People who have lost a hand below the elbow and work in a trade, on a farm or in a garden need an arm that carries, holds and grips hard all day. We supply orthopaedic workshops, whose prosthetists fit each arm to its wearer. We want a working forearm prosthesis with three attachments: a hand, a gripper and a tool holder.

The wearer changes and sets everything with the sound hand, often in a hurry. An attachment must also turn about the forearm to suit the job, and must not fall out when the wearer only means to turn it. The arm meets rain, mud and sweat, and may be a week away from a charger. Many wearers own attachments with an M12 x 1.5 male thread, and these must fit too.

The socket follows a cast of the limb. For the standard case the limb ends 175 mm beyond the elbow, and the sound arm measures 350 mm from elbow to mid-grip.

| Target or limit | Value |
|---|---|
| Volume | 100 sets a year |
| Cost to make, without fitting | 1,500 euros a set |
| Payload on each attachment | 5 kg |
| Pull along the forearm | 300 N |
| Twist about the forearm | 5 N m |
| Load that the thumb must bear | 100 N |
| Grip on work in the gripper | 150 N |
| Gripper opening at the tips | at least 40 mm |
| Tool handles in the holder | 25 to 35 mm |
| Steps when turning an attachment | 45 degrees or finer |
| Elbow to the hand's mid-grip | 350 mm, within 10 mm |
| Across the wrist, all included | 60 mm |
| Mass worn, with any one attachment | 900 g |
| Attachment changes | 20 a day for three years |

---

**What has to hold when the sound hand lets go**

The hardest demand is 150 N on the work. A handle lies about 75 mm from the gripper's pivot, so the jaw must hold 150 x 0.075 = 11 N m. A shoulder cable on a 40 mm lever would need 280 N for as long as the grip lasts. A motor could do it, but a week without a charger and 1,500 euros a set both speak against one. So the sound hand supplies the effort, and a ratchet, rubber or friction keeps it. There are then no cables, hoses or boards at all.

The payload bends the wrist as well. In the gripper or the holder the load sits up to about 110 mm in front of the wrist: 50 N x 0.11 m = 5.5 N m.

At 100 sets a year, moulds are wrong for the plastic pieces. Fifteen moulds at perhaps 5,000 euros, spread over three years, would add 250 euros to each set. I print these pieces in PA12 powder, which asks for holes to empty the hollow palm and thumb, and for gaps of 0.2 to 0.3 mm round steel plates. Flat steel is laser cut, with its fitting holes drilled afterwards. Round pieces are turned. Screws, clips, bands, strap and buckle are bought.

The socket is different for every wearer, which also suits printing. A laminate over a plaster model takes hours of handwork for each arm. I make shell and socket as one wall, 2.5 mm thick and 3 mm round the limb, with a 2 mm cup closing the limb's room. The brim dips to 255 mm from the wrist face in front, so that the elbow bends, and rises to about 315 mm beside and behind it to hold the arm on. An 18 mm passage lets the air out and takes the sock that draws the limb in.

**Turning without dropping**

Screwing attachments straight onto M12 x 1.5 means eight turns off and eight on, twenty times a day, with no choice of angle. A bayonet uses up the very rotation that the wearer wants for setting the tool. I put the same stainless plug on every attachment, threaded M12 x 1.5 inside, and let it slide into a latch.

Twelve teeth at the mouth take the twist in steps of 30 degrees. Eight would meet the brief, but twelve share the load better. At 5 N m the force at 11.6 mm radius is 430 N, or 36 N a tooth if all bear. The mating ring is 2.5 mm stainless, held by five screws, so that worn teeth can be replaced.

The latch is a 1.5 mm plate with an offset hole, standing 1 mm behind a ridge on the plug. It bears on about 11 mm², so 300 N gives 27 MPa. Pressing the tab 1.25 mm clears the ridge, and a sprung ejector pushes the plug out 4.1 mm. The teeth are then free, but the latch is still 0.6 mm behind the full barrel, so the attachment turns and cannot fall. There the tab meets a second spring, preloaded to 8.4 N/mm x 1.3 mm = 11 N. Only a firmer press, to 2.2 mm, releases the attachment. A thumb in a hurry runs straight through 11 N, and what was only meant to turn then drops. Before any arm is supplied, a press beyond 1.25 mm must need a second, separate movement of the same hand, while the plug still opens the latch on its way in, all within 60 mm.

The barrel runs in two 19 mm bores, lined up by two dowels. The payload sits up to 127 mm from the plug's inner support, which lies 13.5 mm behind the front one: 50 x 127 / 13.5 = 470 N on the front bore, or 12 MPa on its 2 mm of length.

The works screw to an aluminium ring bonded into the shell. Screws outside this 45 mm ring would need 45 + 2 x 6.7 = 58 mm, and 63 mm with the tab. I put them on a 37 mm circle inside it.

**The hand**

Four fixed fingers hook round one seat, so a bucket needs no closing force. Even if the little finger alone takes 50 N at 30 mm, its root, about 10 mm thick, sees some 6 MPa. Only the thumb moves, on a bronze sleeve, and a silicone band shuts it with an estimated 25 N. Pushed open, it stops against a wing on its post: 100 N at 84 mm gives 820 N on about 42 mm², or 20 MPa in PA12.

**Gripper: a ratchet and something soft**

A spring strong enough for 11 N m would have to be overcome at every opening, again with 280 N at 40 mm. I use a light spring and a ratchet that locks what the wearer squeezes. The teeth sit at 34 mm radius and carry 11.25 / 0.0334 = 340 N on two teeth 3 mm thick, about 54 MPa. Sector and catch are hardened 420 steel, and the tooth faces lean so that load draws the catch in.

One click is 2.5 degrees, or 3.3 mm at the work. Between rigid jaws the grip would vanish as the catch drops back, so the moving jaw carries a rubber lattice that stays compressed. A quarter-turn lever on the back lifts the catch, and a rib guards it from knocks. For flat things a rubber loop pinches the tips; it is pulled off for handles.

**Holder: rubber that folds round the handle**

Two hinged jaws would be lighter but need pivots and linings. I cast one polyurethane fork, 75 Shore A, on a nylon housing, and a bought ratchet strap bends its prongs inward. The strap pulls on two nylon anchors cast into the flanks, which swing with the prongs.

A 25 mm ball sets the tool's angle. One N m on the wing knob gives 1 / (0.2 x 0.006) = 830 N in the M6 screw. Levered about the end of the slit, 28.5 mm against 10.5 mm, that is 2,250 N on the ball. With friction of 0.2 on two seats at 11 mm, it holds about 10 N m. Four disc springs follow the nylon as it creeps. The bent stem is 11 mm titanium, and 5.5 N m gives 53 MPa at its thread root.

**Putting it together**

The ring is bonded into the shell first. Latch, springs and ejector go between face ring and wrist body on the bench, and five screws hold the stack. The same screws open it for cleaning and PTFE grease. In the gripper, catch and cam go in before the jaw, then plates and covers. The fork is cast before the ball enters the housing, which it does with its flats up and down; it is then turned in its seat.

**Against the brief**

- Cost: not costed; every piece must be priced at this volume before release. Printing, one plug for three attachments and bought strap, buckle and bands serve it.
- Payload, 5 kg: wrist, fingers and stem bear it by calculation, at 12, 6 and 53 MPa where 6061-T6 yields at about 275, PA12 at 45 and the titanium at 275. Fatigue at the stem's thread root is to be worked out. The rest of the path, and the grip in gripper and holder, are to be tested.
- Pull, 300 N: the latch bears it, 27 MPa against a yield of about 205. The holder's ball does not when the fork is set across the pull: a 25 mm handle, gripped near the prongs' tips, lies about 70 mm from it, and 300 x 0.07 = 21 N m against 10. Before the holder is supplied, a toothed joint that does not live on friction must replace the ball, and the nylon's creep under its clamp is to be tested. The stem fails too: the load can lie 110 mm beside the plug's axis, and 300 x 0.11 = 33 N m gives 320 MPa at its thread root. It must become grade 5 titanium, or bring the joint nearer that axis. The attachments' own joints and the brim's hold on the elbow are to be tested.
- Twist, 5 N m: the teeth bear it, with some 6 MPa of shear in each. The hold of the attachments' threads and of the joint that replaces the ball is to be tested.
- Thumb, 100 N: its stop bears it at 20 MPa of PA12's 45; the root of the stop's wing is to be tested.
- Gripper, 150 N: the teeth bear it, even with the work at the tips: 54 x 105 / 75 = 76 MPa, where hardened 420 yields above 1,000. What remains after the catch settles is to be tested, as 3.3 mm is a coarse click. Not met for flat things, which get only the loop's estimated 25 N: the rigid tips need a soft face that the ratchet can keep pressed.
- Opening: met, 2 x 105 x sin 15° = 54 mm.
- Handles of 25 to 35 mm: to be tested. Thin ones must be laid high between the prongs.
- Steps: met, 30 degrees.
- Staying in while being turned: not met until the latch's full press needs its second movement. The model has neither this nor the holder's toothed joint yet: it still shows the latch that one firm press releases, and the ball.
- Elbow to grip: met, 175 mm of limb, 105 mm from the cup to the wrist face and 74 mm on to the seat, 354 mm in all.
- Wrist: met, 54.5 mm over the tab.
- M12 x 1.5: met, with one more plug for each attachment that the wearer already owns.
- Mass: I estimate 338 g for socket and wrist and 445 g for the holder, 783 g in all; to be weighed. By the same estimate the whole set comes to about 1,500 g, above the 1,350 g that I had allowed for it. The thick rubber fork makes the holder the heaviest attachment, the price of having no hinges.
- 22,000 changes, rain, mud and sweat, and working everything with the sound hand alone: to be tested. The hardened 420 steel is the likeliest to rust and relies on its grease.

One more trade-off: with the loop on, opening the gripper fully takes an estimated 170 N, so the wearer has to take it off for larger work.

design.py (build123d, millimetres) builds the pieces and their assembly, and ends with product, the parts list, where each made piece names the folder of its shop programs. Its other words: bodies: what moves as one, the first standing still; joins: how the copies of a body hold; joints: a tree, each at 0 in the pose drawn; after: joints that move first; holds_by: the pair that keeps a setting, or hand, or load; loose: taken away before the rest moves; lifted: off the floor for this move; stops: copies that meet at the end of a range; followers: pushed along until they touch; springs: their two ends; order: each copy with the way it comes from, and how far; show: about six seconds of the product at work; stands: false if it is held, hung or bolted down; mounted: what a wall, door or bench holds; comes_out: pulls right out; window: a spring in windows of both bodies; in_place: wound, tied or threaded where it sits; limbs: a latch, tab or flap that bends as part of its piece; carries: the load of its use; yearly: how many are made in a year; spec: the ratings, loads, sizes and flows of such a product; turn: leaves its place by turning; drives: what moves each axis; tools: tool points with their payload. Part 1 of 3:

FILE: design.py
import math
from bisect import bisect
from functools import cache

from build123d import *


# ---------------------------------------------------------------- socket: y runs from the wrist face to the elbow
SHELL_WALL = 2.5
SHELL_CUFF = 1.5  # extra wall round the lamination ring
SHELL_ROWS = [  # y, left, right, bottom, top; it starts half a millimetre behind the face ring, which seats on the wrist body alone
    (7, -25, 25, -25, 25), (27, -25, 26, -26, 26), (45, -27, 29.5, -28, 28), (80, -32, 35.5, -32, 33),
    (120, -36, 41, -37, 38), (160, -39, 44, -41, 41), (200, -40.5, 46.5, -44, 43), (245, -42, 50, -45, 44),
    (275, -42, 49.5, -44, 43), (300, -42, 44, -40, 40), (320, -43, 44, -34, 37)]
BRIM = [  # angle from the right side over the top, y of the rim
    (0, 314), (12, 316), (24, 315), (36, 311.5), (48, 303), (56, 288), (64, 273), (80, 261), (100, 255), (130, 255), (160, 266),
    (180, 296), (200, 314), (220, 318), (245, 318), (270, 318), (300, 315), (330, 312), (360, 314)]
BRIM_FROM, BRIM_STATION = 180, 315
BRIM_FLARE = 2.5
BRIM_FLARE_LENGTH = 12
SEAM = [(122, 125), (121, 160), (119, 200), (113, 246)]  # angle, y
SEAM_D = 0.8
LIMB_WALL = 3  # from the cup to the brim
CUP_WALL = 2  # the cup closes the limb's room
CUP_END = 105
CUP_ROOT = 65  # degrees round the cup's dome, where it grows out of the shell's wall
BOND_GAP = 0.2
BOND_KEY = 0.6  # grooves in the shell that face those of the lamination ring
PULL_IN_AT = (0, 124, 0)  # a passage to the underside lets the air out, and takes the sock that draws the limb in
PULL_IN_WAY = (0, -3, -4)
PULL_IN_D, PULL_IN_L = 18, 60

# ---------------------------------------------------------------- plug: z runs from its shoulder to its nose
PLUG_D = 18.94  # runs in the 19 H7 bores of the wrist
PLUG_L = 23
PLUG_NOSE_D = 14.5
PLUG_NOSE_L = 4.5
PLUG_NOSE_R = 4
PLUG_DIMPLE = [(10, 0.5), (8, 0.9)]  # diameter and depth of each step
COLLAR_D = 24
COLLAR_T = 2.6
TEETH = 12
TOOTH_GAP = 3
TOOTH_ROOT_R = 9.7
LOCK_GROOVE = (15.1, 5.1, 6.9)  # diameter, from, to: the latch lies here when the teeth are in mesh
RIDGE_D = 17.2  # between the grooves: a light press lifts the latch over it, but not over the barrel
TURN_GROOVE = (16.2, 8.9, 10.8)  # the latch lies here when the attachment is free to turn
TURN_RAMP = 1.4  # 20 degrees: a push on the attachment drives the latch back
THREAD_D, THREAD_PITCH = 12, 1.5  # M12 x 1.5, the metric thread of terminal devices
THREAD_CORE = THREAD_D - THREAD_PITCH
# Plugs and ball are tightened to 25 N m, steel on steel, with high-strength threadlocker; the M3 and M5 screws have medium.
PLUG_MOUTH = (12.4, 3)
PLUG_THREAD_L = 17
PLUG_HOLE_L = 19.5
STUD_D = 14
STUD_THREAD_L = 15
STUD_RELIEF = (9.8, 3)
STUD_FLANGE = (19, 3)  # the plug tightens on this, not on nylon
STUD_PROUD = 0.4  # of the flange over its attachment
STUD_PIN_AT = 30
STUD_L = 37.5
STUD_PIN_D = 8
STUD_BORE = (8, 31)  # for lightness
STUD_SLOT = (3.6, 16)  # takes the hub of the gripper's sector, and keys the glue in the hand
CROSS_HOLE_AT = STUD_PIN_AT + STUD_PROUD

# ---------------------------------------------------------------- quick-change wrist: z runs from its face into the arm, the tab points to -x
WRIST_D = 50
WRIST_HEIGHT = 27
WRIST_BORE = 19
PLUG_GAP = 0.3
HAND_GAP = PLUG_GAP + STUD_PROUD
FACE_RING_T = 6.5
FACE_CHAMFER = 0.5
FACE_SCREWS = 5
FACE_SCREW_PCD = 37
FACE_SCREW_L = 16
M3_CLEAR, M3_SINK, M5_CLEAR, M6_CLEAR = 3.4, 6.72, 5.5, 6.6
DOWEL_PRESS, DOWEL_SLIP = -0.03, 0.02  # reamed holes for m6 dowels, against their size
FACE_DOWEL = (3, 6)  # two of them line up the bores of face ring and wrist body
FACE_DOWEL_ANGLE = 108
TOOTH_RING_D = 46
TOOTH_RING_SEAT = TOOTH_RING_D + 0.4
TOOTH_RING_T = 2.5
TOOTH_PLAY = 0.25
TOOTH_TIP_R = 12.8
FLANGE_T = 3
LAM_RING_D = 45
LAM_RING_BORE = 31
LAM_RING_L = WRIST_HEIGHT - FACE_RING_T - FLANGE_T
LAM_GROOVES = (43.4, 2, (4, 8, 12))  # diameter, width, places
LAM_CHAMFER = 0.4
LAM_THREAD_L = 9
LAM_HOLE_L = 12
BODY_PILOT_L = 3
BODY_MOUTH = 0.3  # lead-in
BODY_D = 25
BODY_BORE_L = 30.5
BODY_L = 33
LATCH_T = 1.5
LATCH_PLAY = 0.3
LATCH_END_PLAY = 0.1  # on each face
LATCH_POCKET_DEPTH = LATCH_T + 2 * LATCH_END_PLAY
TURN_LIFT = round(TURN_GROOVE[2] - PLUG_GAP - FACE_RING_T + LATCH_END_PLAY, 1)  # brings the plug's barrel up to the latch
# Latch, plug and ejector are greased with PTFE grease. About 13 N on the tab frees the teeth; there the tab meets the release
# spring and stands until 22 N. A short firm press of 32 N lets the ejector push the barrel into the latch, which then stays open.
LATCH_TURN, LATCH_STROKE = 1.25, 2.2
LATCH_HOLE = 20
LATCH_OFFSET = -2.4  # brings the hole's edge 1 behind the ridge; after LATCH_TURN it is still 0.6 behind the barrel
LATCH_R = 13
LATCH_BACK = 11.5
LATCH_TAB_W = 10
LATCH_TAB_END = -29.5
LATCH_PRONG = (1.6, 3.5)
LATCH_SPRING = dict(wire=0.35, outer=3.5, active_coils=6, free_length=11, fitted_length=8)
LATCH_SPRING_Y = 6.5
RELEASE_SPRING = dict(wire=0.7, outer=4.5, active_coils=4.5, free_length=8.9, fitted_length=7.6)
RELEASE_SEAT_X = -13.9
SPRING_POCKET_W = 6.6
SPRING_PLAY = 0.2
EJECTOR_BORE = 6
EJECTOR_HEAD = (16, 2)
EJECTOR_PILOT = (11.2, 4)  # centres the spring
EJECTOR_STEM_D = EJECTOR_BORE - 0.08
EJECTOR_STROKE = 6  # 1.9 more than TURN_LIFT
EJECTOR_SPRING = dict(wire=1.2, outer=14, active_coils=5.5, free_length=34, fitted_length=12.3)  # 34 N, and 25 N at the end of the stroke
CLIP_GROOVE_D, CLIP_GROOVE_W, CLIP_T, CLIP_D = 4, 0.75, 0.7, 9  # DIN 6799

# ---------------------------------------------------------------- pivot of thumb and gripper
PIVOT_D = 8
SLEEVE_D, SLEEVE_BORE, SLEEVE_L, SLEEVE_CHAMFER = 7.97, 6.1, 26.1, 0.2
WASHER_D, WASHER_BORE, WASHER_T = 12, 8.3, 0.5
PIVOT_SCREW_L = 35

# ---------------------------------------------------------------- hand: -y toward the knuckles, x to its back, z to the thumb
PALM_ROWS = [  # y, palm, back, little-finger side, thumb side, fullness, slant of the section
    (0, -27, 26.5, -27, 27, 2, 0), (-10, -26.5, 26, -28, 28, 2.05, 0), (-22, -23.5, 24, -31, 31.5, 2.25, 0), (-35, -20.5, 22, -33.5, 35.5, 2.55, 0),
    (-48, -16, 21.5, -35, 37.5, 2.85, 3), (-60, -8.5, 21, -35, 38.5, 3.1, 6), (-73, -5, 21, -34.5, 38.5, 3.3, 9), (-86, -4, 19.5, -33, 37, 3.3, 12)]
PALM_CUFF_R = 3
PALM_ROOM = [
    (-5, -23, 22, -23.5, 18.5, 2, 0), (-20, -20.5, 20.5, -27, 18, 2.2, 0), (-35, -17, 18.5, -30, 18.5, 2.5, 0),
    (-50, -10, 18.5, -31.5, 25, 2.8, 3), (-65, 0.5, 18, -31, 32, 3.1, 7), (-80, 2, 17, -30, 33, 3.2, 11)]
PALM_CORE = (11.5, 7.5, 4, 40)  # what stays solid in it: radii round the stud and its pin, web, length
POWDER_HOLE = 5
WRIST_CREASES = [  # (angle round the palm, y) along each groove
    [(54, -13), (46, -17), (42, -24), (41, -33)], [(34, -13), (33, -20), (29, -28), (18, -31), (4, -27), (-6, -16)], [(23, -13), (22, -17), (19, -20)]]
CREASE_D = 1.6
HANDLE_AT, HANDLE_D = (-17, -73.5), 32  # all four fingers hook round this seat, which takes handles of 22 to 30 mm
HANDLE_WAY = 131  # the way a handle comes in, between the fingertips and the palm
FINGER_T = 13.5
FINGER_TIP = (30, 5.2)  # from the crook of a finger to where its inside meets its back; radius there
FINGERS = [(7.5, -91.5, 28, 19, 1, 2), (7.5, -93, 9.6, 19, 1.04, 2), (7.5, -88, -8.6, 19, 0.98, -2), (5.5, -77.5, -26, 17.6, 0.9, -5)]  # knuckle x, y, z, width, size, x of the heel
FINGER_EDGE_R = 4.8
KNUCKLE_R = 13.5
KNUCKLE_GROOVES = (-6, -30, -54)
MIDDLE_JOINT = 7.3  # in from the back and from the underside of a finger
MIDDLE_JOINT_R = 8.8
GROOVE_W = 1
JOINT_MARK = (6.5, 8, 2.5)  # a ring-shaped groove beside a joint: width, length, corner
KNUCKLE_MARK_AT = (0.5, -93, 36.8)
FINGER_SEAMS = [  # the edges of the knuckle's guard and of the middle joint's, on the side of the forefinger
    [(-1.5, -85.5, 37.5), (3.5, -86.3, 37.9), (8, -86.7, 37.9), (15, -87, 37.9)], [(-33.5, -87, 37.5), (-31.5, -93, 37.5), (-31.7, -98, 37.5), (-33.5, -101, 36.7)]]
GRIP_GROOVES = (-37.5, -83, 37.3, 2.6, 5)  # on the forefinger's tip: x, y, z, pitch, count
THUMB_AT = (-11, -20)
THUMB_BOSS_AT = (-8.5, -21.5)
THUMB_BOSS_R = 14.5
THUMB_SEAT = 21
THUMB_TOP = 39
THUMB_BORE = 8.05
THUMB_PLAY = 0.3
THUMB_SHUT = 242  # direction of the face that thumb and forefinger share
THUMB_ROWS = [  # x, y, heading, half width, bottom, top, fullness
    (-13.5, -26, 222, 11.5, 23, 37, 2.8), (-21, -34.5, 224, 13.5, 22.3, 39, 2.8), (-28.5, -44, 228, 15, 21.8, 40, 2.8), (-36.5, -53.5, 233, 15, 19, 41, 2.8),
    (-44, -62.5, 238, 13.5, 17, 40.5, 2.7), (-49.5, -71, 242, 12.5, 18, 40, 2.6), (-53.5, -78.5, 245, 12, 19, 39.5, 2.4), (-56, -83.5, 246, 10.5, 20.5, 38.5, 2.2),
    (-57.5, -87, 246, 8, 23, 36, 2), (-58.4, -89, 246, 4.5, 25.5, 33.5, 2), (-58.7, -89.8, 246, 1.5, 28, 31, 2)]
THUMB_WALL = 3.5  # it is hollow between its boss and its pad
THUMB_GUARD = (-39.8, -53.5, 30)
THUMB_GUARD_SIZE = (13.5, 25, 9)  # radius, height, edge
THUMB_CREASE = [(-49.5, -55, 40.8), (-44.5, -57.7, 42.3), (-38, -59, 42.4), (-29.5, -57, 40.3), (-24.5, -54.5, 39.6)]
THUMB_MARK_AT = (-36.5, -63.5, 38.8)
THUMB_NAIL = (-53, -78.5, 38.6, 21, 14)  # x, y, z, length, width
THUMB_PAD = (49.5, 5.5, 29)  # presses a handle into the seat: along the thumb, across it, z
THUMB_PAD_SIZE = (9, 13, 4)  # radius, height, edge
THUMB_RANGE = 50
THUMB_HEAD_Z = 39.5
THUMB_END_PLAY = 0.2  # set with the locknut, so that the whole foot of the thumb bears when it is tilted
THUMB_NUT_WAY = 30
THUMB_POST_D, THUMB_POST_TOP, THUMB_WING_TOP = 14, 25.5, 28
THUMB_STOP = (13.7, -75, -25)  # a wing of the post: radius, from, to
PALM_PIN = (40, -22)  # length, lower end
BAND_W, BAND_T = 15.5, 3.5  # stretched by a third it pulls about 40 N, a pinch of about 25 N
BAND_CENTRE = (-8, 5)
BAND_ROWS = [  # every 15 degrees of two turns: y, radius of the edge nearer the wrist, radius of the other
    (-42, 34.5, 33.5), (-39.5, 35, 34.5), (-37, 36, 36), (-35.5, 35.5, 37.5), (-34.5, 34, 35.5), (-34.5, 34, 34.5), (-34, 35.5, 34.5), (-32.5, 35.5, 36),
    (-29.5, 35.5, 40.5), (-24.5, 31, 40), (-20.5, 23.5, 29.5), (-19, 19.5, 23), (-18, 18.5, 19.5), (-17.5, 19, 18.5), (-17, 20, 18.5), (-17, 22.5, 20.5),
    (-17, 26, 25), (-17, 29, 30), (-17.5, 31.5, 35), (-18, 34, 37.5), (-19, 36, 39), (-21, 36.5, 37), (-23.5, 35.5, 34), (-27.5, 33, 30.5),
    (-33, 31, 29), (-40.5, 30.5, 30), (-47, 31.5, 32), (-51, 34.5, 36), (-51.5, 35, 37.5), (-51, 33, 35), (-50, 32.5, 34.5), (-48, 34.5, 36.5),
    (-45, 39, 42.5), (-39.5, 41.5, 49.5), (-36, 34, 44), (-35.5, 24.5, 31.5), (-36.5, 20, 24), (-38, 18.5, 20.5), (-40, 18.5, 19), (-42, 20, 19),
    (-44.5, 23, 21), (-46.5, 29.5, 25), (-48.5, 38, 33.5), (-49.5, 41, 41), (-50, 42, 43.5), (-49.5, 39.5, 40), (-48, 36.5, 36), (-45.5, 35, 34)]

# ---------------------------------------------------------------- gripper: about its pivot, y toward the tips
# Spring and loop shut the jaws; a pull on the eye, or the work pushed into the V of the tips, opens them. A lever on the back stays
# at "free" or at "lock". Locked, the jaws are squeezed onto the work, and a ratchet keeps the cushion pressed.
GRIP_HALF = 10  # half the thickness of the body
GRIP_BASE_W, GRIP_BASE_L = 32, 9
GRIP_HUB_R = 20
GRIP_RANGE = 30
JAW_PLAY = 0.25  # between each jaw plate and its thrust washer
TIP_X = -2  # the jaws meet here
TIP_FACE = (103, 108)  # from, to; beyond it the tips open in a V
LOOP_CENTRE = (TIP_X, 132.5)
LOOP_R, LOOP_W, LOOP_T = 24, 9.5, 3  # as stretched on; it pinches flat things between the tips with about 25 N, and is pulled off for handles
LOOP_SEAT, LOOP_END = 42, 51  # half the angles to its seats and to its ends
LOOP_BITE = 1  # degrees that each end is drawn into its seat
LOOP_LIP = 7  # degrees that each lip stands over its seat
LOOP_SEAT_R = 2.9
LOOP_OFF = 30  # pulled so far by its tab, it is clear of the jaws
FIXED_BACK = [(-32.5, -7), (-44, 15), (-47, 22.5), (-44.5, 57.5), (-41, 79), (-36.5, 100.5), (-27.5, 106.5)]
FIXED_FACE = [(-12.5, 100), (-20, 96), (-23.5, 86), (-24.5, 73), (-24, 64.5), (-21.5, 55.5), (-16, 48), (-10.5, 45), (-10.5, 26.5)]
GRIP_TEETH = [(-22.7, 88.3), (-23.7, 82.3), (-24.2, 76.3), (-24.3, 70.3), (-23.9, 64.3), (-22.4, 58.6), (-19.8, 53.2), (-16.4, 48.6)]
GRIP_TOOTH_R = 1.3
PAD_SEAT = [(-23.5, 95), (-26.5, 86.5), (-27.5, 73), (-27, 64), (-24.2, 54.2), (-20.5, 49), (-16.5, 54), (-18.5, 91)]  # a dovetail under the covers
COVER_T, COVER_BEVEL = 3, 2.3
COVER_FOOT = [(-22.5, 17), (-26, 10.5)]
COVER_POCKETS = [[(-30.5, 98), (-22.5, 96.5), (-26, 89.5)], [(-32.5, 95), (-27, 86), (-36, 72.5)], [(-27.7, 79), (-27.7, 69), (-37.5, 61.5)], [(-27.5, 66.5), (-24.5, 55), (-31, 62.5)]]
COVER_POCKET_DEPTH = 1.6
COVER_WINDOW = [(-21.5, 47), (-14, 43.5), (-16, 28), (-22.5, 29.5)]
COVER_SCREWS = [(-33.5, 57.5), (-38, 42.5), (-30, 22.5), (-22.5, 102)]
COVER_SPOT = (6.2, 1.7)
PLATE_T = 2
PLATE_SINK = 6.2  # leaves a land in the plate; the head stands 0.26 proud
FIXED_PLATE = [(-13, -20.5), (-13, -9.5), (-27.5, 4), (-25.2, 8.8), (-20.8, 3), (-18.8, 5.3), (-22.3, 14.8), (-15, 22), (-3, 17.5), (6, 16), (14, 4), (13, -20.5)]
FIXED_PLATE_WINDOW = [(-19, 15.5), (-15, 18.3), (-9, 14.5), (-14.6, 5.5)]
FIXED_PLATE_NOTCH_R = 3.5
FIXED_PLATE_SCREW = (-0.5, 12.3)
DISC_R = 15
DISC_WINDOWS = (10.2, 3.8, (0, 90, 135, 180, 270, 315))  # circle, radial width, angles
DISC_HOLES = (2.5, (45, 225))
FIXED_DISC_WINDOWS = (0, 180)  # these two, and the holes, go through the fixed plates as well
JAW_PLATE = [(-8.9, 12), (17.5, 30.5, 3), (21, 61.5, 20), (17, 99, 3), (14.2, 102.5, 0.5), (20.5, 108, 1), (23.5, 104, 2), (35.5, 44, 20), (36.5, 26.5, 2), (12.6, -8.1)]
JAW_PLATE_WINDOWS = [
    [(20.6, 94.5), (22.6, 94.8), (25.4, 78), (22.4, 78)], [(23, 75), (26, 76), (28.8, 63.5), (24, 63.5)], [(24.8, 53), (24.3, 41.3), (32, 41)],
    [(23.5, 39), (31, 38.3), (31.8, 29), (22.5, 30.5)], [(24.2, 28), (31.5, 26.7), (28.5, 20.3), (26.3, 22.6)], [(13, 23), (24.5, 15), (16.2, 4.8)], [(9.8, 21), (3.4, 16), (11.5, 10.8)]]
JAW_SCREWS = [(26.5, 57.5), (21.3, 22.3), (19.7, 102.7)]
JAW_BACK = [(25.5, 106.5), (36, 58), (40, 24), (29, 6.5), (15, 4)]
JAW_FACE = [(0, 15), (0, 46), (5.5, 71), (7, 82), (5, 99), (TIP_X, TIP_FACE[0])]
JAW_RIBS = (11, 0.6)  # count, radius
JAW_WINDOWS = [
    [(7, 101), (13, 102), (15, 96.5)], [(8.8, 96.8), (15.5, 92.5), (18, 79.5), (8.8, 93)], [(10, 87), (17.5, 76.5), (19.3, 62), (10, 81.5)],
    [(10, 75), (19, 59.5), (18.5, 51), (7.5, 59)], [(6.3, 57), (18, 48.5), (17.5, 43.5), (4, 45.5)], [(4, 42.5), (17, 40.5), (16, 33), (7.5, 27), (3, 28)]]
CUSHION_SEAT = [(-4, 45.3), (21.5, 41.7), (22, 61.5), (20.6, 80), (17.2, 96.7), (14.6, 103.8), (-4, 103.8)]  # under the jaw plates
CUSHION_KEYS, CUSHION_KEY_R = [(23.2, 49), (22, 80)], 2.4
INSERT_M3 = (4, 5.7, 6.7)  # outside, length, depth of its hole
SECTOR_T = 3
JAW_GUARD = (44.5, 62, 104)  # radius, from, to
SECTOR_RADII = (27.5, 34)
SECTOR_HUB_R = 8.3  # it turns on the pivot's sleeve
SECTOR_PIN_R, SECTOR_START, SECTOR_END = 40.5, 37, 182  # its arm runs out to one pin in the moving jaw
SECTOR_ARM_W = 9
SECTOR_HEEL = [(-28, -SECTOR_HUB_R), (0, -SECTOR_HUB_R)]  # the spoke that ties the rim's end to the hub
SECTOR_FILLET = 2
PRINT_PLAY = 0.3  # round a laser-cut plate in printed nylon
# Teeth, catch and cam are hardened and greased. A click is 3.3 mm at the middle of the jaws.
RATCHET_AT, RATCHET_PITCH, RATCHET_TEETH, RATCHET_DEPTH, RATCHET_LAND = 150, 2.5, 11, 1.25, 0.2
RATCHET_LEAN = 25  # leaves the teeth's faces a hook of 8 degrees against the line to the catch's pivot, so that the load draws it in
RATCHET_PLAY = 0.2  # the catch lies so high in the teeth when the jaws are shut and unloaded
STOP_PIN_R = 16
STOP_PIN, CATCH_PIN = (4, 14), (4, 22)  # solid dowels
PIN_D, PIN_L = 4, 18
JAW_SPRING = dict(wire=1.1, outer=10, active_coils=7, free_length=28.5, fitted_length=21.5)  # shuts the jaw with 0.2 to 0.6 N m
JAW_SPRING_AT, JAW_SPRING_WAY = (-16, 0), 75  # its end on the sector's spoke, heading
JAW_SPRING_RELIEF = (7, 30)  # length and angle by which the spoke falls away outside the spring's middle
SPRING_PLUG_LEDGE = (1, 1.7)  # width, depth
CATCH_AT = (-30, 42)
CATCH_PIN_HOLE = 6.4  # in the front cover
CATCH_BORE = 4.1
CATCH_TEETH = 2
CATCH_OUTLINE = [  # from the nose past the window, round the pivot, up to the spring and down past the cam
    (-28.9, 19.8, 3), (-26, 23.7, 5), (-22.7, 27.4, 2), (-22.7, 33.5, 1.5), (-15.5, 34.5, 1), (-15, 41, 1), (-22.5, 41.5, 1.5), (-24.5, 47.2, 2),
    (-35, 47.2, 1), (-35, 55, 1), (-38.5, 55, 1), (-40.5, 36, 10), (-40.5, 25, 4), (-34.3, 15.3, 1)]
CATCH_LIFT = 5.5  # its teeth then stand 1 mm off the sector's
CATCH_SPRING = dict(wire=0.5, outer=4, active_coils=6, free_length=11.5, fitted_length=9)
CATCH_SPRING_AT = (-35, 51.8)
WORKS_ROOM = [  # the slot that sector and catch slide into, open toward the moving jaw
    (25, -8.9), (-28.3, -8.9), (-33.3, -1.3), (-35.5, 5), (-42.5, 19), (-42.5, 45), (-41.8, 56.5), (-33, 56.5), (-33, 48.3), (-22.5, 48.3), (-19, 44.9), (25, 44.9)]
CAM_AT = (-35, 30.3)
CAM_D, CAM_THROW, CAM_LOCK = 6.8, 1, 45  # the eccentric, and its heading at "lock", where it stands 0.3 off the catch
CAM_WINDOW = (8.7, 8.8, 2)  # in the catch: width, length, corner
CAM_JOURNAL, CAM_PILOT = (8.9, 9), (4, 4.1)  # shaft and its hole
CAM_FLATS = 6  # carry the lever
CAM_CHAMFER = 0.3
CAM_MOUTH = 0.4  # leads the O-ring into the body
CAM_RING = (6.5, 1.5)  # bore and cord of the O-ring on its journal, whose drag keeps the lever where it is set
CAM_RING_AT, CAM_RING_GROOVE_W = -6, 2
CAM_FLOOR, CAM_END_PLAY = 7.2, 0.25  # of the pocket for its clip
CAM_CLIP, CAM_GROOVE_W = (3.2, 7, 0.6), 0.65  # DIN 6799: groove, outside, thickness
CAM_CLIP_WAY = (5.5, 10)  # the clip's way in: length, heading
LEVER_TURN = 90  # from "lock", toward the wrist, to "free"; about 22 N at its tip frees the ratchet at full grip
LEVER_L, LEVER_W, LEVER_T, LEVER_HUB_R = 20, 6, 3, 6.2
LEVER_GAP = 0.2
LEVER_GUARD = (1.8, 14)  # a rib of the back cover shields the lever and ends its swing: width, reach
EYE_AT = (40, 36)
EYE_D, EYE_HOLE = 13, 6
EYE_PINS = [(23.5, 35), (32.5, 35)]
EYE_TONGUE = 8
TAB_AT = (-1, 105.5, 8)
TAB_ROLL = 33
TAB_W = 21
TAB_SIDE = [(0, 9.5), (4, 12.5), (23, 9.3), (27.5, 5.5)]  # along, half height
TAB_POCKETS = [[(8, 9.5), (22, 7), (10, 3.8)], [(12, 1.3), (24.5, 4.3), (24.5, -4.3)], [(10, -0.8), (22, -6.8), (10, -9)]]
TAB_RIBS = 7
LINK_W, LINK_T, LINK_L = 6, 1.3, 18  # a staple round the loop, which stretches freely through it; its legs are glued in the tab
LINK_PLAY = 0.1

# ---------------------------------------------------------------- tool holder: y toward the fork's tips
# The fork is polyurethane rubber of 75 Shore A, cast on the nylon housing of the ball and on two nylon anchors for strap and buckle.
# With 250 N in the strap it folds round handles of 22 to 40 mm, the thin ones high between the prongs, and presses them with 250 to 1000 N.
FORK_HALF = 35
FORK_BACK = [(20, 22), (36, 34, 10), (38.5, 50, 30), (38.5, 75, 50), (31.5, 94, 40), (13, 112, 2.6)]
FORK_FACE = [(13.6, 102, 6), (17.5, 91.5, 20), (20.5, 77, 30), (22.2, 63.5, 6), (16.8, 54, 4), (9, 50.5, 3), (6.5, 43, 4), (0, 40.3, 6)]
FORK_EDGE_R = 2.2
FORK_TEETH = [(15, 98.3), (17.2, 92.3), (18.6, 86.3), (19.8, 80.3), (20.8, 74.3), (21.5, 68.3), (20.9, 61.8), (17.8, 56)]
FORK_TOOTH = (3.2, 3)  # height, width
FORK_TOOTH_ROWS = 5
FORK_WINDOW = [(22.8, 94.5, 1.2), (26, 94.5, 1.5), (31, 84, 20), (33, 72, 20), (33, 57.5, 2), (25.3, 57.5, 2), (26.8, 72, 15), (23, 83, 8)]
FORK_WINDOW_R = 0.8
FORK_WEB = 12  # between the floors of a window
FORK_POCKET = [(37, 53, 1.5), (22.7, 55.5, 3), (10.3, 46, 2), (17.5, 36.5, 2)]
FORK_POCKET_DEPTH = 10
FORK_BACK_DEPTH = 21  # of the same pockets in the back
FORK_CORE = [(22, 54, 1), (11.5, 46, 1.5), (17.7, 37.8, 1.5), (22, 41.4, 1)]  # cored from the back, so that the seat folds
FORK_CORE_FLOOR = 4
FORK_FACETS = [(35, [(0, 21, 28), (50, 62.5), (50, 120)]), (16, [(0, 1.5, 48), (60, 50), (60, 120)])]  # the sides slope to the base
HEAD_END = 35  # where the housing ends inside the fork
HEAD_LIP = (24, 5, 58)  # keys the rubber on
FORK_SCOOP = (33, 30.5, 25, 9)  # centre, radius
FLANK_X = 39
FLANK_SCREW_Y = 51
FLANK_SCREW = (5, 12)
FLANK_BOSS_R = 6
INSERT_M5 = (6, 9.5, 11)  # outside, length, depth of its hole
ANCHOR_PLATE = (3.5, 42, 70, 25)  # spreads the strap's pull over the flank, and swings with the prong: thickness, from, to, width
ANCHOR_ROOT_X = 25  # its boss and its rib reach in to here
ANCHOR_RIB_T = 4
ANCHOR_KEY_D, ANCHOR_KEY_AT = 5, (31.5, 62)  # the rubber runs through this hole in the rib
STRAP_BUSH = (8, 12, 1)  # the screw tightens on it, and the strap's end hangs free on it: sleeve, flange, its thickness
STRAP_END_PLAY = 0.1
BASE_HALF = 23
BASE_TURN = 13
BASE_BOX = (-23.5, 24, -32.5, 13)  # about the ball, turned
BASE_R = 18
MOUTH_WALL = 2.5
MOUTH_LEAN = 5
MOUTH_EDGE_R = 1.2
MOUTH_THROAT = (-6, 9)
BALL_AT = (-7, 19)
BALL_D = 25
BALL_HALF = 9  # to each flat
BALL_RELIEF = (8, 26.6)  # frees the poles, so that the clamp grips the ball far from its own axis
SLIT = 3.5  # runs out through the mouth's rim, which would prop a nylon clamp open
SLIT_END = 29.5  # the hinge of the clamp lies behind it
LENS = (42, 7, 3)  # the groove along the slit: length, width, depth
BALL_WAY = 198  # the ball goes in through the mouth with its flats up and down, and is then turned in its seat
BALL_WAY_PLAY = 0.2
KEY_HOLE_D = 7.5  # for the key of the ball's set screw
# 1 N m on the knob (830 N) presses each half's seat, 430 mm2 or more, with 7 MPa, closes the slit by 0.8 mm, and holds the ball with 10 N m.
KNOB_AT = (-7.5, 1)
BOSS_R, BOSS_TOP = 17, 24.5
BOSS_AT = (-7.5, 4)
APRON_AT, APRON = (-3, 23), (20.5, 8, 5)  # blends the housing into the fork: radii at foot and top, height
SPOT_AT, SPOT_R = (-7.5, 6.5), 17.5  # the flat round the knob is cut into it
EAR = [(0, 0), (23, -10.5, 5), (27.5, -3, 8), (32, 10, 4), (28.5, 24.5, 3), (0, 27)]
EAR_T = 6
BALL_WINDOW = [(-1.5, 9), (3, 9), (3, 19.5), (-1.5, 19.5)]
KNOB_WINGS = (12, 16.5)
KNOB_W, KNOB_TIP = 14.5, 5
KNOB_RING_D, KNOB_DIMPLE_D, KNOB_MARK_DEPTH = 9.6, 2, 0.6
KNOB_GAP = 1.6  # from the boss to the screw's head
KNOB_LIFT = 0.3  # so that the steel head bears on the disc springs
KNOB_TURNS = (-36, -90)
KNOB_PLAY = 3  # the lower knob ends the screw's travel after three turns
CLAMP_SCREW_L = 60
NUT_AF, NUT_T, JAM_NUT_T, HEAD_T = 10, 5.2, 3, 4  # ISO 4032, ISO 4035 and ISO 4017 M6
HEX_POCKET = NUT_AF + 0.2  # filled with epoxy
CLAMP_WASHER = (12, 6.4, 1.6)  # ISO 7089 M6
DISC_SPRING = (12.5, 6.2, 0.7)  # DIN 2093 A: outside, inside, thickness
DISC_SPRINGS, DISC_SPRING_FITTED = 4, 0.75  # each is 1 high when free; stacked face to face under the head, they follow the nylon as it creeps
DISC_SPRING_ROOM = 13
CLAMP_NUT = (15, 5)  # a square plate, wide enough that the nylon does not creep under it
NUT_SUNK = 0.8
PRONG_ROOT = (24, 45)  # the prongs bend all along, as if about this place
PRONG_FLEX = 12.5  # until the tips meet
STEM_D = 11
STEM_HEADING = (166, 10.5)  # round z, above the fork's plane
STEM_END_HEADING = (213, 64)
STEM_STRAIGHT = 40  # from the middle of the ball to the bend
STEM_BEND_R = 22
STEM_NECK = 2  # from the bend to the plug
SLUG, SLUG_CHAMFER = (10, 5), 0.5  # the stem is tightened on this, which lies on the floor of the plug
LOCK_SCREW_L = 8  # a set screw in the ball, jammed on the stem's other end by a key through the housing's back
STEM_THREADS = (13, 13.5)  # lengths at the ball and at the plug
STRAP_W, STRAP_T = 25, 2.2
STRAP_X = 42.2
STRAP_BOW = [(-44.3, 70), (-41.5, 86), (-32, 100.5), (-16.5, 109.6), (0, 112.6), (16.5, 109.6), (30, 104), (39.5, 96)]
STRAP_ENDS = (39, 57, 86, 36)  # y of its anchored end, of the two ends of its bow, of its free end
STRAP_PITCH, STRAP_TOOTH = 3.5, 1
STRAP_PLAIN = 34
BUCKLE_HALF = 14.6
BUCKLE_BOSS = (7, 1.8)  # radius, depth in the flank
BUCKLE_STROKE, RELEASE_STROKE = 45, 15
BUCKLE_PINS, BUCKLE_PIN_D = [(47.3, 92.5), (48, 76), (49, 62.5)], 3
BUCKLE_WALL = [(39, 54), (49, 57, 2), (53.5, 61, 3), (51, 68, 2), (51.5, 79, 3), (43, 81, 1), (43, 86, 1), (51, 89, 2), (50, 96, 3), (39, 96)]
BUCKLE_WINDOW = [(42, 63), (45.3, 64), (45.3, 73), (42, 73)]
BUCKLE_LEVER = [(42.5, 97, 1), (50, 96.5, 5), (54.5, 87, 15), (55.8, 75), (59.3, 42, 0.8), (56.8, 42, 0.8), (53, 72, 10), (51.5, 83.5, 3), (43.5, 88.5, 1)]
BUCKLE_RELEASE = [(43.2, 56.3, 0.3), (53, 60, 3), (55.5, 70, 2), (65.5, 81, 0.5), (53, 73, 2), (45, 64, 3)]


# ================================================================ shapes that several pieces use
def polar(radius, angle, centre=(0, 0)):
    return (centre[0] + radius * math.cos(math.radians(angle)), centre[1] + radius * math.sin(math.radians(angle)))


def blend(rows, at):
    """The values of a table at `at`, on a smooth curve through its rows."""
    k = min(max(bisect([row[0] for row in rows], at) - 1, 0), len(rows) - 2)
    before, a, b, after = (rows[min(max(i, 0), len(rows) - 1)] for i in range(k - 1, k + 3))
    step = b[0] - a[0]
    t = (at - a[0]) / step
    return [(1 + 2 * t) * (1 - t) ** 2 * p + t * (1 - t) ** 2 * step * (q - o) / (b[0] - before[0])
            + t * t * (3 - 2 * t) * q + t * t * (t - 1) * step * (r - p) / (after[0] - a[0])
            for o, p, q, r in zip(before[1:], a[1:], b[1:], after[1:])]


def hoop(points):
    """A smooth closed curve through the points."""
    return Wire([Edge.make_spline([Vector(p) for p in points], periodic=True, parameters=list(range(len(points) + 1)))])


def oval(angle, left, right, bottom, top, fullness=2.0):
    """A point of an oval between those limits; fullness 2 is an ellipse, 4 nearly a rectangle."""
    c, s = polar(1, angle)
    reach = (abs(c) ** fullness + abs(s) ** fullness) ** (-1 / fullness)
    return ((left + right + (right - left) * c * reach) / 2, (bottom + top + (top - bottom) * s * reach) / 2)


def sewn(faces):
    solid = Solid(Shell(faces)).fix()
    return solid if solid.volume > 0 else Solid(solid.wrapped.Complemented())


def outline(corners, radius=0.0):
    """A face from its corners: (x, y), rounded by `radius`, or (x, y, its own radius)."""
    if sum(a[0] * b[1] - a[1] * b[0] for a, b in zip(corners, [*corners[1:], corners[0]])) < 0:
        corners = corners[::-1]
    points = [Vector(c[0], c[1]) for c in corners]
    turns = []
    for k, (corner, p) in enumerate(zip(corners, points)):
        r = corner[2] if len(corner) > 2 else radius
        u, v = (points[k - 1] - p).normalized(), (points[(k + 1) % len(points)] - p).normalized()
        half = math.acos(u.dot(v)) / 2
        turns.append((p + u * r / math.tan(half), p + (u + v).normalized() * (r / math.sin(half) - r), p + v * r / math.tan(half)) if r else (p,))
    edges = []
    for turn, following in zip(turns, turns[1:] + turns[:1]):
        edges += [Edge.make_three_point_arc(*turn)] if len(turn) > 1 else []
        edges.append(Edge.make_line(turn[-1], following[0]))
    return Face(Wire(edges))


def fan(inner, outer, start, end, centre=(0, 0)):
    """The part of a ring between two angles."""
    arcs = [[polar(r, a, centre) for a in (start, (start + end) / 2, end)] for r in (outer, inner)]
    return Face(Wire([Edge.make_three_point_arc(*arcs[0]), Edge.make_line(arcs[0][2], arcs[1][2]), Edge.make_three_point_arc(*arcs[1][::-1]), Edge.make_line(arcs[1][0], arcs[0][0])]))


def mirrored(half):
    """The corners of a whole outline from those of its right half."""
    return [*half, *[(-c[0], *c[1:]) for c in reversed(half) if c[0]]]


def flat_edges(part):
    """The edges of a part's lowest and highest faces."""
    levels = part.faces().filter_by(Plane.XY).group_by(Axis.Z)
    return [edge for face in (*levels[0], *levels[-1]) for edge in face.outer_wire().edges()]


def turned(profile):
    """The half section of a turned piece about Z, from (diameter, z) pairs."""
    return Plane.XZ * outline([(p[0] / 2, *p[1:]) for p in profile])


def level(z):
    return Plane.XY.offset(z)


UP = (Align.CENTER, Align.CENTER, Align.MIN)
DOWN = (Align.CENTER, Align.CENTER, Align.MAX)


# ================================================================ socket
def socket_hoop(station, inset=0.0, rise=0.0, size=1.0):
    """A section of the socket, `inset` under its skin. Stations over BRIM_FROM bend more and more to the rim's line, which is BRIM_STATION."""
    points = []
    for angle in range(0, 360, 8):
        rim = blend(BRIM, angle)[0]
        y = station if station <= BRIM_FROM else BRIM_FROM + (rim - BRIM_FROM) * (station - BRIM_FROM) / (BRIM_STATION - BRIM_FROM)
        grow = BRIM_FLARE * max(1 - (rim - y) / BRIM_FLARE_LENGTH, 0) ** 2 - inset
        left, right, bottom, top = blend(SHELL_ROWS, y)
        x, z = oval(angle, left - grow, right + grow, bottom - grow, top + grow)
        points.append((x * size, y + rise, z * size))
    return hoop(points)


def skins(*runs):
    """The lofted faces through each run of sections."""
    return [face for hoops in runs for face in Shell.make_loft(hoops).faces()]


PULL_IN = Plane(PULL_IN_AT, z_dir=PULL_IN_WAY)


def bead(points, diameter):
    """A round bead through the points; half sunk in a skin, it leaves a groove."""
    path = Edge.make_spline([Vector(p) for p in points])
    return Solid.sweep(Face(Wire.make_circle(diameter / 2, Plane(path @ 0, z_dir=path % 0))), Wire([path]))


def shell_seam():
    rows = [row[::-1] for row in SEAM]
    stations = [(y, oval(*blend(rows, y), *blend(SHELL_ROWS, y))) for y in range(rows[0][0], rows[-1][0] + 1, 11)]
    return bead([(x, y, z) for y, (x, z) in stations], SEAM_D)


def cup_station(angle):
    """Where a section of the cup's dome lies, and its share of the socket's width."""
    along, across = polar(1, angle)
    return BRIM_FROM - (BRIM_FROM - CUP_END) * along, 0.12 + 0.88 * across


def cup_hoops(grow, last=90):
    """The sections of the cup's dome up to the angle `last`, `grow` outside the limb's room."""
    return [socket_hoop(s, LIMB_WALL - grow, -grow * polar(1, angle)[0], k) for angle in (last * n / 6 for n in range(7)) for s, k in [cup_station(angle)]]


@cache
def make_socket_shell():
    stations = [SHELL_ROWS[0][0], 18, 30, *range(45, 256, 21), 272, 286, 297, 307, BRIM_STATION]
    root = cup_station(CUP_ROOT)[0] - CUP_WALL * polar(1, CUP_ROOT)[0]
    outer = [socket_hoop(s) for s in stations]
    crown = socket_hoop(BRIM_STATION, LIMB_WALL / 2, LIMB_WALL / 2.5)
    cup, cup_back = cup_hoops(0), cup_hoops(CUP_WALL, CUP_ROOT)
    limb = [cup[-1], *[socket_hoop(s, LIMB_WALL) for s in stations if s > BRIM_FROM]]
    hollow = [socket_hoop(stations[3] + (root - stations[3]) * k / 5, SHELL_WALL) for k in range(6)]
    cuff = [socket_hoop(s, SHELL_WALL + SHELL_CUFF) for s in stations[:3]]
    seam, (_, width, places) = shell_seam(), LAM_GROOVES
    with BuildPart() as spout:  # reaches from the cup to the shell's wall
        with Locations(PULL_IN):
            Cylinder(PULL_IN_D / 2 + CUP_WALL, PULL_IN_L, align=UP)
        add(Solid.make_loft([socket_hoop(s, SHELL_WALL / 2) for s in range(66, 151, 21)]), mode=Mode.INTERSECT)
        add(Solid.make_loft(cup_hoops(CUP_WALL / 2)), mode=Mode.SUBTRACT)
    with BuildPart() as shell:
        add(sewn([*skins(outer, [outer[-1], crown, limb[-1]], limb, cup, cup_back, hollow, [cuff[-1], hollow[0]], cuff),
                  Face(outer[0], [cuff[0]]), Face(hollow[-1], [cup_back[-1]]), Face(cup[0]), Face(cup_back[0])]))
        add(spout.part)
        add(seam, mode=Mode.SUBTRACT)
        with Locations(Rot(-90, 0, 0)):
            Cylinder(LAM_RING_D / 2 + BOND_GAP, WRIST_HEIGHT, align=UP, mode=Mode.SUBTRACT)
            with Locations([(0, 0, FACE_RING_T + FLANGE_T + z) for z in places]):
                Cylinder(LAM_RING_D / 2 + BOND_GAP + BOND_KEY, width, align=UP, mode=Mode.SUBTRACT)
        with Locations(PULL_IN):
            Cylinder(PULL_IN_D / 2, PULL_IN_L, align=UP, mode=Mode.SUBTRACT)
    return shell.part


# ================================================================ plug and wrist
PLUG_PROFILE = [
    (COLLAR_D, 0), (COLLAR_D, COLLAR_T), (PLUG_D, COLLAR_T), (PLUG_D, LOCK_GROOVE[1]), LOCK_GROOVE[:2], LOCK_GROOVE[::2], (RIDGE_D, LOCK_GROOVE[2]),
    (RIDGE_D, TURN_GROOVE[1] - TURN_RAMP), TURN_GROOVE[:2], TURN_GROOVE[::2], (PLUG_D, TURN_GROOVE[2]), (PLUG_D, PLUG_L - PLUG_NOSE_L, PLUG_NOSE_R), (PLUG_NOSE_D, PLUG_L)]


@cache
def make_plug():
    with BuildPart() as plug:
        revolve(turned([(0, 0), *PLUG_PROFILE, (0, PLUG_L)]), Axis.Z)
        with BuildSketch():
            with PolarLocations(TOOTH_ROOT_R + 3, TEETH):
                SlotOverall(6, TOOTH_GAP)
        extrude(amount=COLLAR_T, mode=Mode.SUBTRACT)
        for diameter, depth in ((THREAD_CORE, PLUG_HOLE_L), (THREAD_D, PLUG_THREAD_L), PLUG_MOUTH):
            Cylinder(diameter / 2, depth, align=UP, mode=Mode.SUBTRACT)
        with Locations((0, 0, PLUG_L)):
            for diameter, depth in PLUG_DIMPLE:
                Cylinder(diameter / 2, depth, align=DOWN, mode=Mode.SUBTRACT)
    return plug.part


STUD_PROFILE = [
    (STUD_D - 2, -STUD_L), (STUD_D, 1 - STUD_L), (STUD_D, -STUD_FLANGE[1]), (STUD_FLANGE[0], -STUD_FLANGE[1]), (STUD_FLANGE[0], 0), (STUD_RELIEF[0], 0), STUD_RELIEF,
    (THREAD_D, STUD_RELIEF[1]), (THREAD_D, STUD_THREAD_L - 1), (THREAD_D - 2, STUD_THREAD_L)]


@cache
def make_stud():
    with BuildPart() as stud:
        revolve(turned([(0, -STUD_L), *STUD_PROFILE, (0, STUD_THREAD_L)]), Axis.Z)
        with Locations(Pos(0, 0, -CROSS_HOLE_AT) * Rot(90, 0, 0)):
            Cylinder(STUD_PIN_D / 2, 2 * STUD_D, mode=Mode.SUBTRACT)
        with Locations((0, 0, -STUD_L)):
            Cylinder(STUD_BORE[0] / 2, STUD_BORE[1], align=UP, mode=Mode.SUBTRACT)
            Box(2 * STUD_D, *STUD_SLOT, align=UP, mode=Mode.SUBTRACT)
    return stud.part


def stud_seat():
    """The room for a stud and its bed of epoxy; z runs from the attachment's face into it."""
    with BuildPart() as seat:
        for diameter, depth in ((STUD_D, STUD_L), STUD_FLANGE):
            Cylinder(diameter / 2 + BOND_GAP, depth - STUD_PROUD + BOND_GAP, align=UP)
    return seat.part


FACE_SCREW_PLACES = [polar(FACE_SCREW_PCD / 2, 360 * k / FACE_SCREWS) for k in range(FACE_SCREWS)]
FACE_DOWEL_PLACES = [polar(FACE_SCREW_PCD / 2, side * FACE_DOWEL_ANGLE) for side in (1, -1)]
LATCH_Z = FACE_RING_T - LATCH_T
LATCH_MID = FACE_RING_T - LATCH_T / 2
SPRING_SEAT_X = LATCH_BACK + LATCH_SPRING["fitted_length"]
RELEASE_END_X = RELEASE_SEAT_X - RELEASE_SPRING["fitted_length"]

def spring_pockets():
    """The pockets of the two latch springs and of the release spring, each with half its height; they lie in face ring and wrist body."""
    half = SPRING_POCKET_W / 2
    pockets = [*[(LATCH_BACK - 2, SPRING_SEAT_X, y, LATCH_SPRING) for y in (-LATCH_SPRING_Y, LATCH_SPRING_Y)], (RELEASE_END_X, RELEASE_SEAT_X, 0, RELEASE_SPRING)]
    return [(outline([(start, y - half), (end, y - half), (end, y + half), (start, y + half)], 1.6), spring["outer"] / 2 + SPRING_PLAY) for start, end, y, spring in pockets]


def latch_pocket():
    """The room that the latch slides in; its two ends are the latch's stops."""
    half, back = LATCH_R + LATCH_PLAY, LATCH_BACK + LATCH_STROKE
    with BuildSketch() as pocket:
        with Locations((LATCH_OFFSET + LATCH_PLAY, 0)):
            Circle(half)
        add(outline([(LATCH_OFFSET + LATCH_PLAY, -half), (back, -half, 2), (back, half, 2), (LATCH_OFFSET + LATCH_PLAY, half)]))
        Rectangle(WRIST_D / 2 + 4, LATCH_TAB_W + 2 * LATCH_PLAY, align=(Align.MAX, Align.CENTER))
    return pocket.sketch


@cache
def make_face_ring():
    with BuildPart() as ring:
        Cylinder(WRIST_D / 2, FACE_RING_T, align=UP)
        chamfer(ring.edges().sort_by(Axis.Z)[0], FACE_CHAMFER)
        Cylinder(TOOTH_RING_SEAT / 2, TOOTH_RING_T, align=UP, mode=Mode.SUBTRACT)
        with Locations(Pos(0, 0, TOOTH_RING_T) * Rot(180, 0, 0)):  # the plug's front bearing, with its lead-in
            CounterSinkHole(WRIST_BORE / 2, WRIST_BORE / 2 + BODY_MOUTH, counter_sink_angle=90)
        with Locations(FACE_SCREW_PLACES):
            Hole(M3_CLEAR / 2)
        with Locations(FACE_DOWEL_PLACES):
            Hole((FACE_DOWEL[0] + DOWEL_PRESS) / 2)
        extrude(level(FACE_RING_T) * latch_pocket(), -LATCH_POCKET_DEPTH, mode=Mode.SUBTRACT)
        for pocket, half in spring_pockets():
            extrude(level(LATCH_MID) * pocket, half, both=True, mode=Mode.SUBTRACT)
    return ring.part


def toothed_hole():
    """The mouth of the wrist: twelve round-nosed teeth that enter the gaps of the plug's collar."""
    with BuildSketch() as hole:
        Circle(TOOTH_TIP_R)
        with PolarLocations(TOOTH_ROOT_R + TOOTH_PLAY + 3, TEETH):
            SlotOverall(6, TOOTH_GAP - 2 * TOOTH_PLAY, mode=Mode.SUBTRACT)
    return hole.sketch


@cache
def make_toothed_ring():
    with BuildPart() as ring:
        Cylinder(TOOTH_RING_D / 2, TOOTH_RING_T, align=UP)
        extrude(toothed_hole(), TOOTH_RING_T, mode=Mode.SUBTRACT)
        with Locations([Pos(*place) * Rot(180, 0, 0) for place in FACE_SCREW_PLACES]):
            CounterSinkHole(M3_CLEAR / 2, M3_SINK / 2, counter_sink_angle=90)
    return ring.part


@cache
def make_latch_plate():
    with BuildPart() as latch:
        with BuildSketch():
            with Locations((LATCH_OFFSET, 0)):
                Circle(LATCH_R)
            add(outline([(LATCH_OFFSET, -LATCH_R), (LATCH_BACK, -LATCH_R, 2.5), (LATCH_BACK, LATCH_R, 2.5), (LATCH_OFFSET, LATCH_R)]))
            add(outline([(0, LATCH_TAB_W / 2), (LATCH_TAB_END, LATCH_TAB_W / 2, 2), (LATCH_TAB_END, -LATCH_TAB_W / 2, 2), (0, -LATCH_TAB_W / 2)]))
            with Locations((LATCH_BACK, -LATCH_SPRING_Y), (LATCH_BACK, LATCH_SPRING_Y)):
                SlotOverall(2 * LATCH_PRONG[1], LATCH_PRONG[0])
            with Locations((LATCH_OFFSET, 0)):
                Circle(LATCH_HOLE / 2, mode=Mode.SUBTRACT)
            with Locations((RELEASE_SEAT_X, 0)):  # longer than the release spring by the light press
                Rectangle(RELEASE_SPRING["fitted_length"] + LATCH_TURN, RELEASE_SPRING["outer"] + 2 * SPRING_PLAY, align=(Align.MAX, Align.CENTER), mode=Mode.SUBTRACT)
        extrude(amount=LATCH_T)
    return latch.part


BODY_PROFILE = [
    (LAM_RING_D, 0), (LAM_RING_D, FLANGE_T), (LAM_RING_BORE - 0.06, FLANGE_T), (LAM_RING_BORE - 0.06, FLANGE_T + BODY_PILOT_L - 0.5),
    (LAM_RING_BORE - 1.06, FLANGE_T + BODY_PILOT_L), (BODY_D, FLANGE_T + BODY_PILOT_L), (BODY_D, BODY_L - 1), (BODY_D - 2, BODY_L)]


@cache
def make_wrist_body():
    with BuildPart() as body:
        revolve(turned([(WRIST_BORE, BODY_BORE_L), (WRIST_BORE, BODY_MOUTH), (WRIST_BORE + 2 * BODY_MOUTH, 0), *BODY_PROFILE,
                        (EJECTOR_BORE, BODY_L), (EJECTOR_BORE, BODY_BORE_L)]), Axis.Z)
        with Locations(FACE_SCREW_PLACES):
            Hole(M3_CLEAR / 2)
        with Locations(FACE_DOWEL_PLACES):
            Hole((FACE_DOWEL[0] + DOWEL_SLIP) / 2)
        for pocket, half in spring_pockets():
            extrude(pocket, half - LATCH_T / 2, mode=Mode.SUBTRACT)
    return body.part


@cache
def make_lamination_ring():
    diameter, width, places = LAM_GROOVES
    with BuildPart() as ring:
        Cylinder(LAM_RING_D / 2, LAM_RING_L, align=UP)
        Hole(LAM_RING_BORE / 2)
        chamfer(ring.edges().filter_by(GeomType.CIRCLE), LAM_CHAMFER)
        for z in places:  # the grooves key the ring into its glue
            revolve(turned([(diameter, z), (WRIST_D, z), (WRIST_D, z + width), (diameter, z + width)]), Axis.Z, mode=Mode.SUBTRACT)
        with Locations(FACE_SCREW_PLACES):
            Cylinder(1.5, LAM_THREAD_L, align=UP, mode=Mode.SUBTRACT)
            Cylinder(1.25, LAM_HOLE_L, align=UP, mode=Mode.SUBTRACT)
    return ring.part


EJECTOR_Z = PLUG_L - PLUG_GAP
CLIP_AT = FACE_RING_T + BODY_L + EJECTOR_STROKE - EJECTOR_Z
EJECTOR_L = CLIP_AT + 2.5
EJECTOR_PROFILE = [
    (EJECTOR_HEAD[0], 0), EJECTOR_HEAD, (EJECTOR_PILOT[0], EJECTOR_HEAD[1]), EJECTOR_PILOT, (EJECTOR_STEM_D, EJECTOR_PILOT[1]),
    (EJECTOR_STEM_D, CLIP_AT + CLIP_T - CLIP_GROOVE_W), (CLIP_GROOVE_D, CLIP_AT + CLIP_T - CLIP_GROOVE_W), (CLIP_GROOVE_D, CLIP_AT + CLIP_T),
    (EJECTOR_STEM_D, CLIP_AT + CLIP_T), (EJECTOR_STEM_D, EJECTOR_L - 0.4), (EJECTOR_STEM_D - 0.8, EJECTOR_L)]


@cache
def make_ejector():
    with BuildPart() as ejector:
        revolve(turned([(0, 0), *EJECTOR_PROFILE, (0, EJECTOR_L)]), Axis.Z)
    return ejector.part


def tube(outer, bore, length):
    with BuildPart() as part:
        Cylinder(outer / 2, length, align=UP)
        Hole(bore / 2)
    return part.part


def coil(spring):
    return tube(spring["outer"], spring["outer"] - 2 * spring["wire"], spring["fitted_length"])


def make_latch_spring():
    return coil(LATCH_SPRING)


def make_release_spring():
    return coil(RELEASE_SPRING)


def make_ejector_spring():
    return coil(EJECTOR_SPRING)


def make_pivot_sleeve():
    with BuildPart() as sleeve:
        Cylinder(SLEEVE_D / 2, SLEEVE_L, align=UP)
        chamfer(sleeve.edges().filter_by(GeomType.CIRCLE), SLEEVE_CHAMFER)
        Hole(SLEEVE_BORE / 2)
    return sleeve.part


def make_thrust_washer():
    return tube(WASHER_D, WASHER_BORE, WASHER_T)


# ================================================================ hand
def palm_point(row, angle):
    x, z = oval(angle, *row[1:6])
    return (x, row[0] - z * math.tan(math.radians(row[6])), z)


def palm_loft(rows):
    return Solid.make_loft([hoop([palm_point(row, a) for a in range(-180, 180, 15)]) for row in rows])


def wrist_crease(stations):
    rows = PALM_ROWS[::-1]
    return bead([palm_point((y, *blend(rows, y)), angle) for angle, y in stations], CREASE_D)


def pad(radius, width, edge):
    with BuildPart() as disc:
        Cylinder(radius, width)
        fillet(disc.edges().filter_by(GeomType.CIRCLE), edge)
    return disc.part


def knuckle(width):
    """A knuckle guard with three grooves across its crown."""
    core = pad(KNUCKLE_R - GROOVE_W, width - 2 * GROOVE_W, FINGER_EDGE_R - GROOVE_W)
    guard = pad(KNUCKLE_R, width, FINGER_EDGE_R)
    with BuildPart() as part:
        add(guard)
        for angle in KNUCKLE_GROOVES:
            with Locations(Rot(0, 0, angle) * Pos(KNUCKLE_R, 0)):
                Box(2 * FINGER_EDGE_R - 2, GROOVE_W, 2 * width, mode=Mode.SUBTRACT)
        add(core)
    return part.part


def finger(x, y, z, width, size, heel):
    """One finger, curled round the handle's seat, with the guard of its middle joint."""
    joint = pad(MIDDLE_JOINT_R * size, width + 0.8, FINGER_EDGE_R + 0.5)
    (seat_x, seat_y), radius = HANDLE_AT, HANDLE_D / 2
    floor, palm = seat_y - radius, seat_x + radius
    under, back = floor - FINGER_T * size, seat_x - radius + 1.5 - FINGER_T * size
    crook = (seat_x - radius * math.tan(math.radians(180 - HANDLE_WAY) / 2), floor)
    corners = [(x, y - 9), (heel, under, 8), (back, under, 9), (back, floor + 6, 20), (*polar(FINGER_TIP[0], HANDLE_WAY, crook), FINGER_TIP[1]),
               (*crook, radius - 1), (palm, floor, radius - 1), (palm, seat_y + 1), (x, seat_y + 1)]
    with BuildPart() as part:
        extrude(level(z) * outline(corners), width / 2, both=True)
        fillet([e for e in flat_edges(part) if e.center().X < x - 0.1 and e.center().Y < seat_y + 0.9], FINGER_EDGE_R * size)
        with Locations((back + MIDDLE_JOINT * size, under + MIDDLE_JOINT * size, z)):
            add(joint)
    return part.part


def joint_mark():
    width, length, corner = JOINT_MARK
    with BuildSketch() as mark:
        RectangleRounded(width, length, corner)
        RectangleRounded(width - 2 * GROOVE_W, length - 2 * GROOVE_W, corner - GROOVE_W, mode=Mode.SUBTRACT)
    return mark.sketch


THUMB_FRAME = Pos(*THUMB_AT) * Rot(0, 0, THUMB_SHUT)
THUMB_FOOT = THUMB_SEAT + WASHER_T
THUMB_NUT_Z = THUMB_HEAD_Z - SLEEVE_L - THUMB_PLAY
THUMB_WASHER_Z = THUMB_HEAD_Z - WASHER_T
THUMB_NUT = Pos(*THUMB_AT, THUMB_NUT_Z) * Rot(0, 0, THUMB_NUT_WAY)


def thumb_post(play=0.0, before=0.0, after=0.0):
    """The post that carries the thumb, with the wing that ends its opening; grown by the three sizes, the room for both in the thumb."""
    radius, start, end = THUMB_STOP
    with BuildPart() as post:
        with Locations((*THUMB_AT, THUMB_SEAT)):
            Cylinder(THUMB_POST_D / 2 + play, THUMB_POST_TOP - THUMB_SEAT + play, align=UP)
        extrude(level(THUMB_SEAT) * fan(THUMB_POST_D / 2 - 0.2 - play, radius + play, start - before, end + after, THUMB_AT), THUMB_WING_TOP - THUMB_SEAT + play, dir=(0, 0, 1))
    return post.part


@cache
def make_thumb_washer():
    """The thumb's foot turns on it; the post's wing keeps it from turning too."""
    post = thumb_post(THUMB_PLAY, 2, 2)
    with BuildPart() as washer:
        with Locations(THUMB_BOSS_AT):
            Cylinder(THUMB_BOSS_R - 0.5, WASHER_T, align=UP)
        with Locations((0, 0, -THUMB_SEAT)):
            add(post, mode=Mode.SUBTRACT)
    return washer.part


def palm_room():
    """The hollow of the palm; it leaves a column round the stud, one round its pin, a web, and the block under the thumb."""
    stud, pin, web, length = PALM_CORE
    with BuildPart() as room:
        add(palm_loft(PALM_ROOM))
        with Locations(Rot(90, 0, 0)):
            Cylinder(stud, length - 0.5, align=UP, mode=Mode.SUBTRACT)
        with Locations((0, -STUD_PIN_AT)):
            Cylinder(pin, 80, mode=Mode.SUBTRACT)
        with Locations((0, 0, -web / 2)):
            Box(80, length, web, align=(Align.CENTER, Align.MAX, Align.MIN), mode=Mode.SUBTRACT)
            Box(40, length, 40, align=(Align.MAX, Align.MAX, Align.MIN), mode=Mode.SUBTRACT)
    return room.part
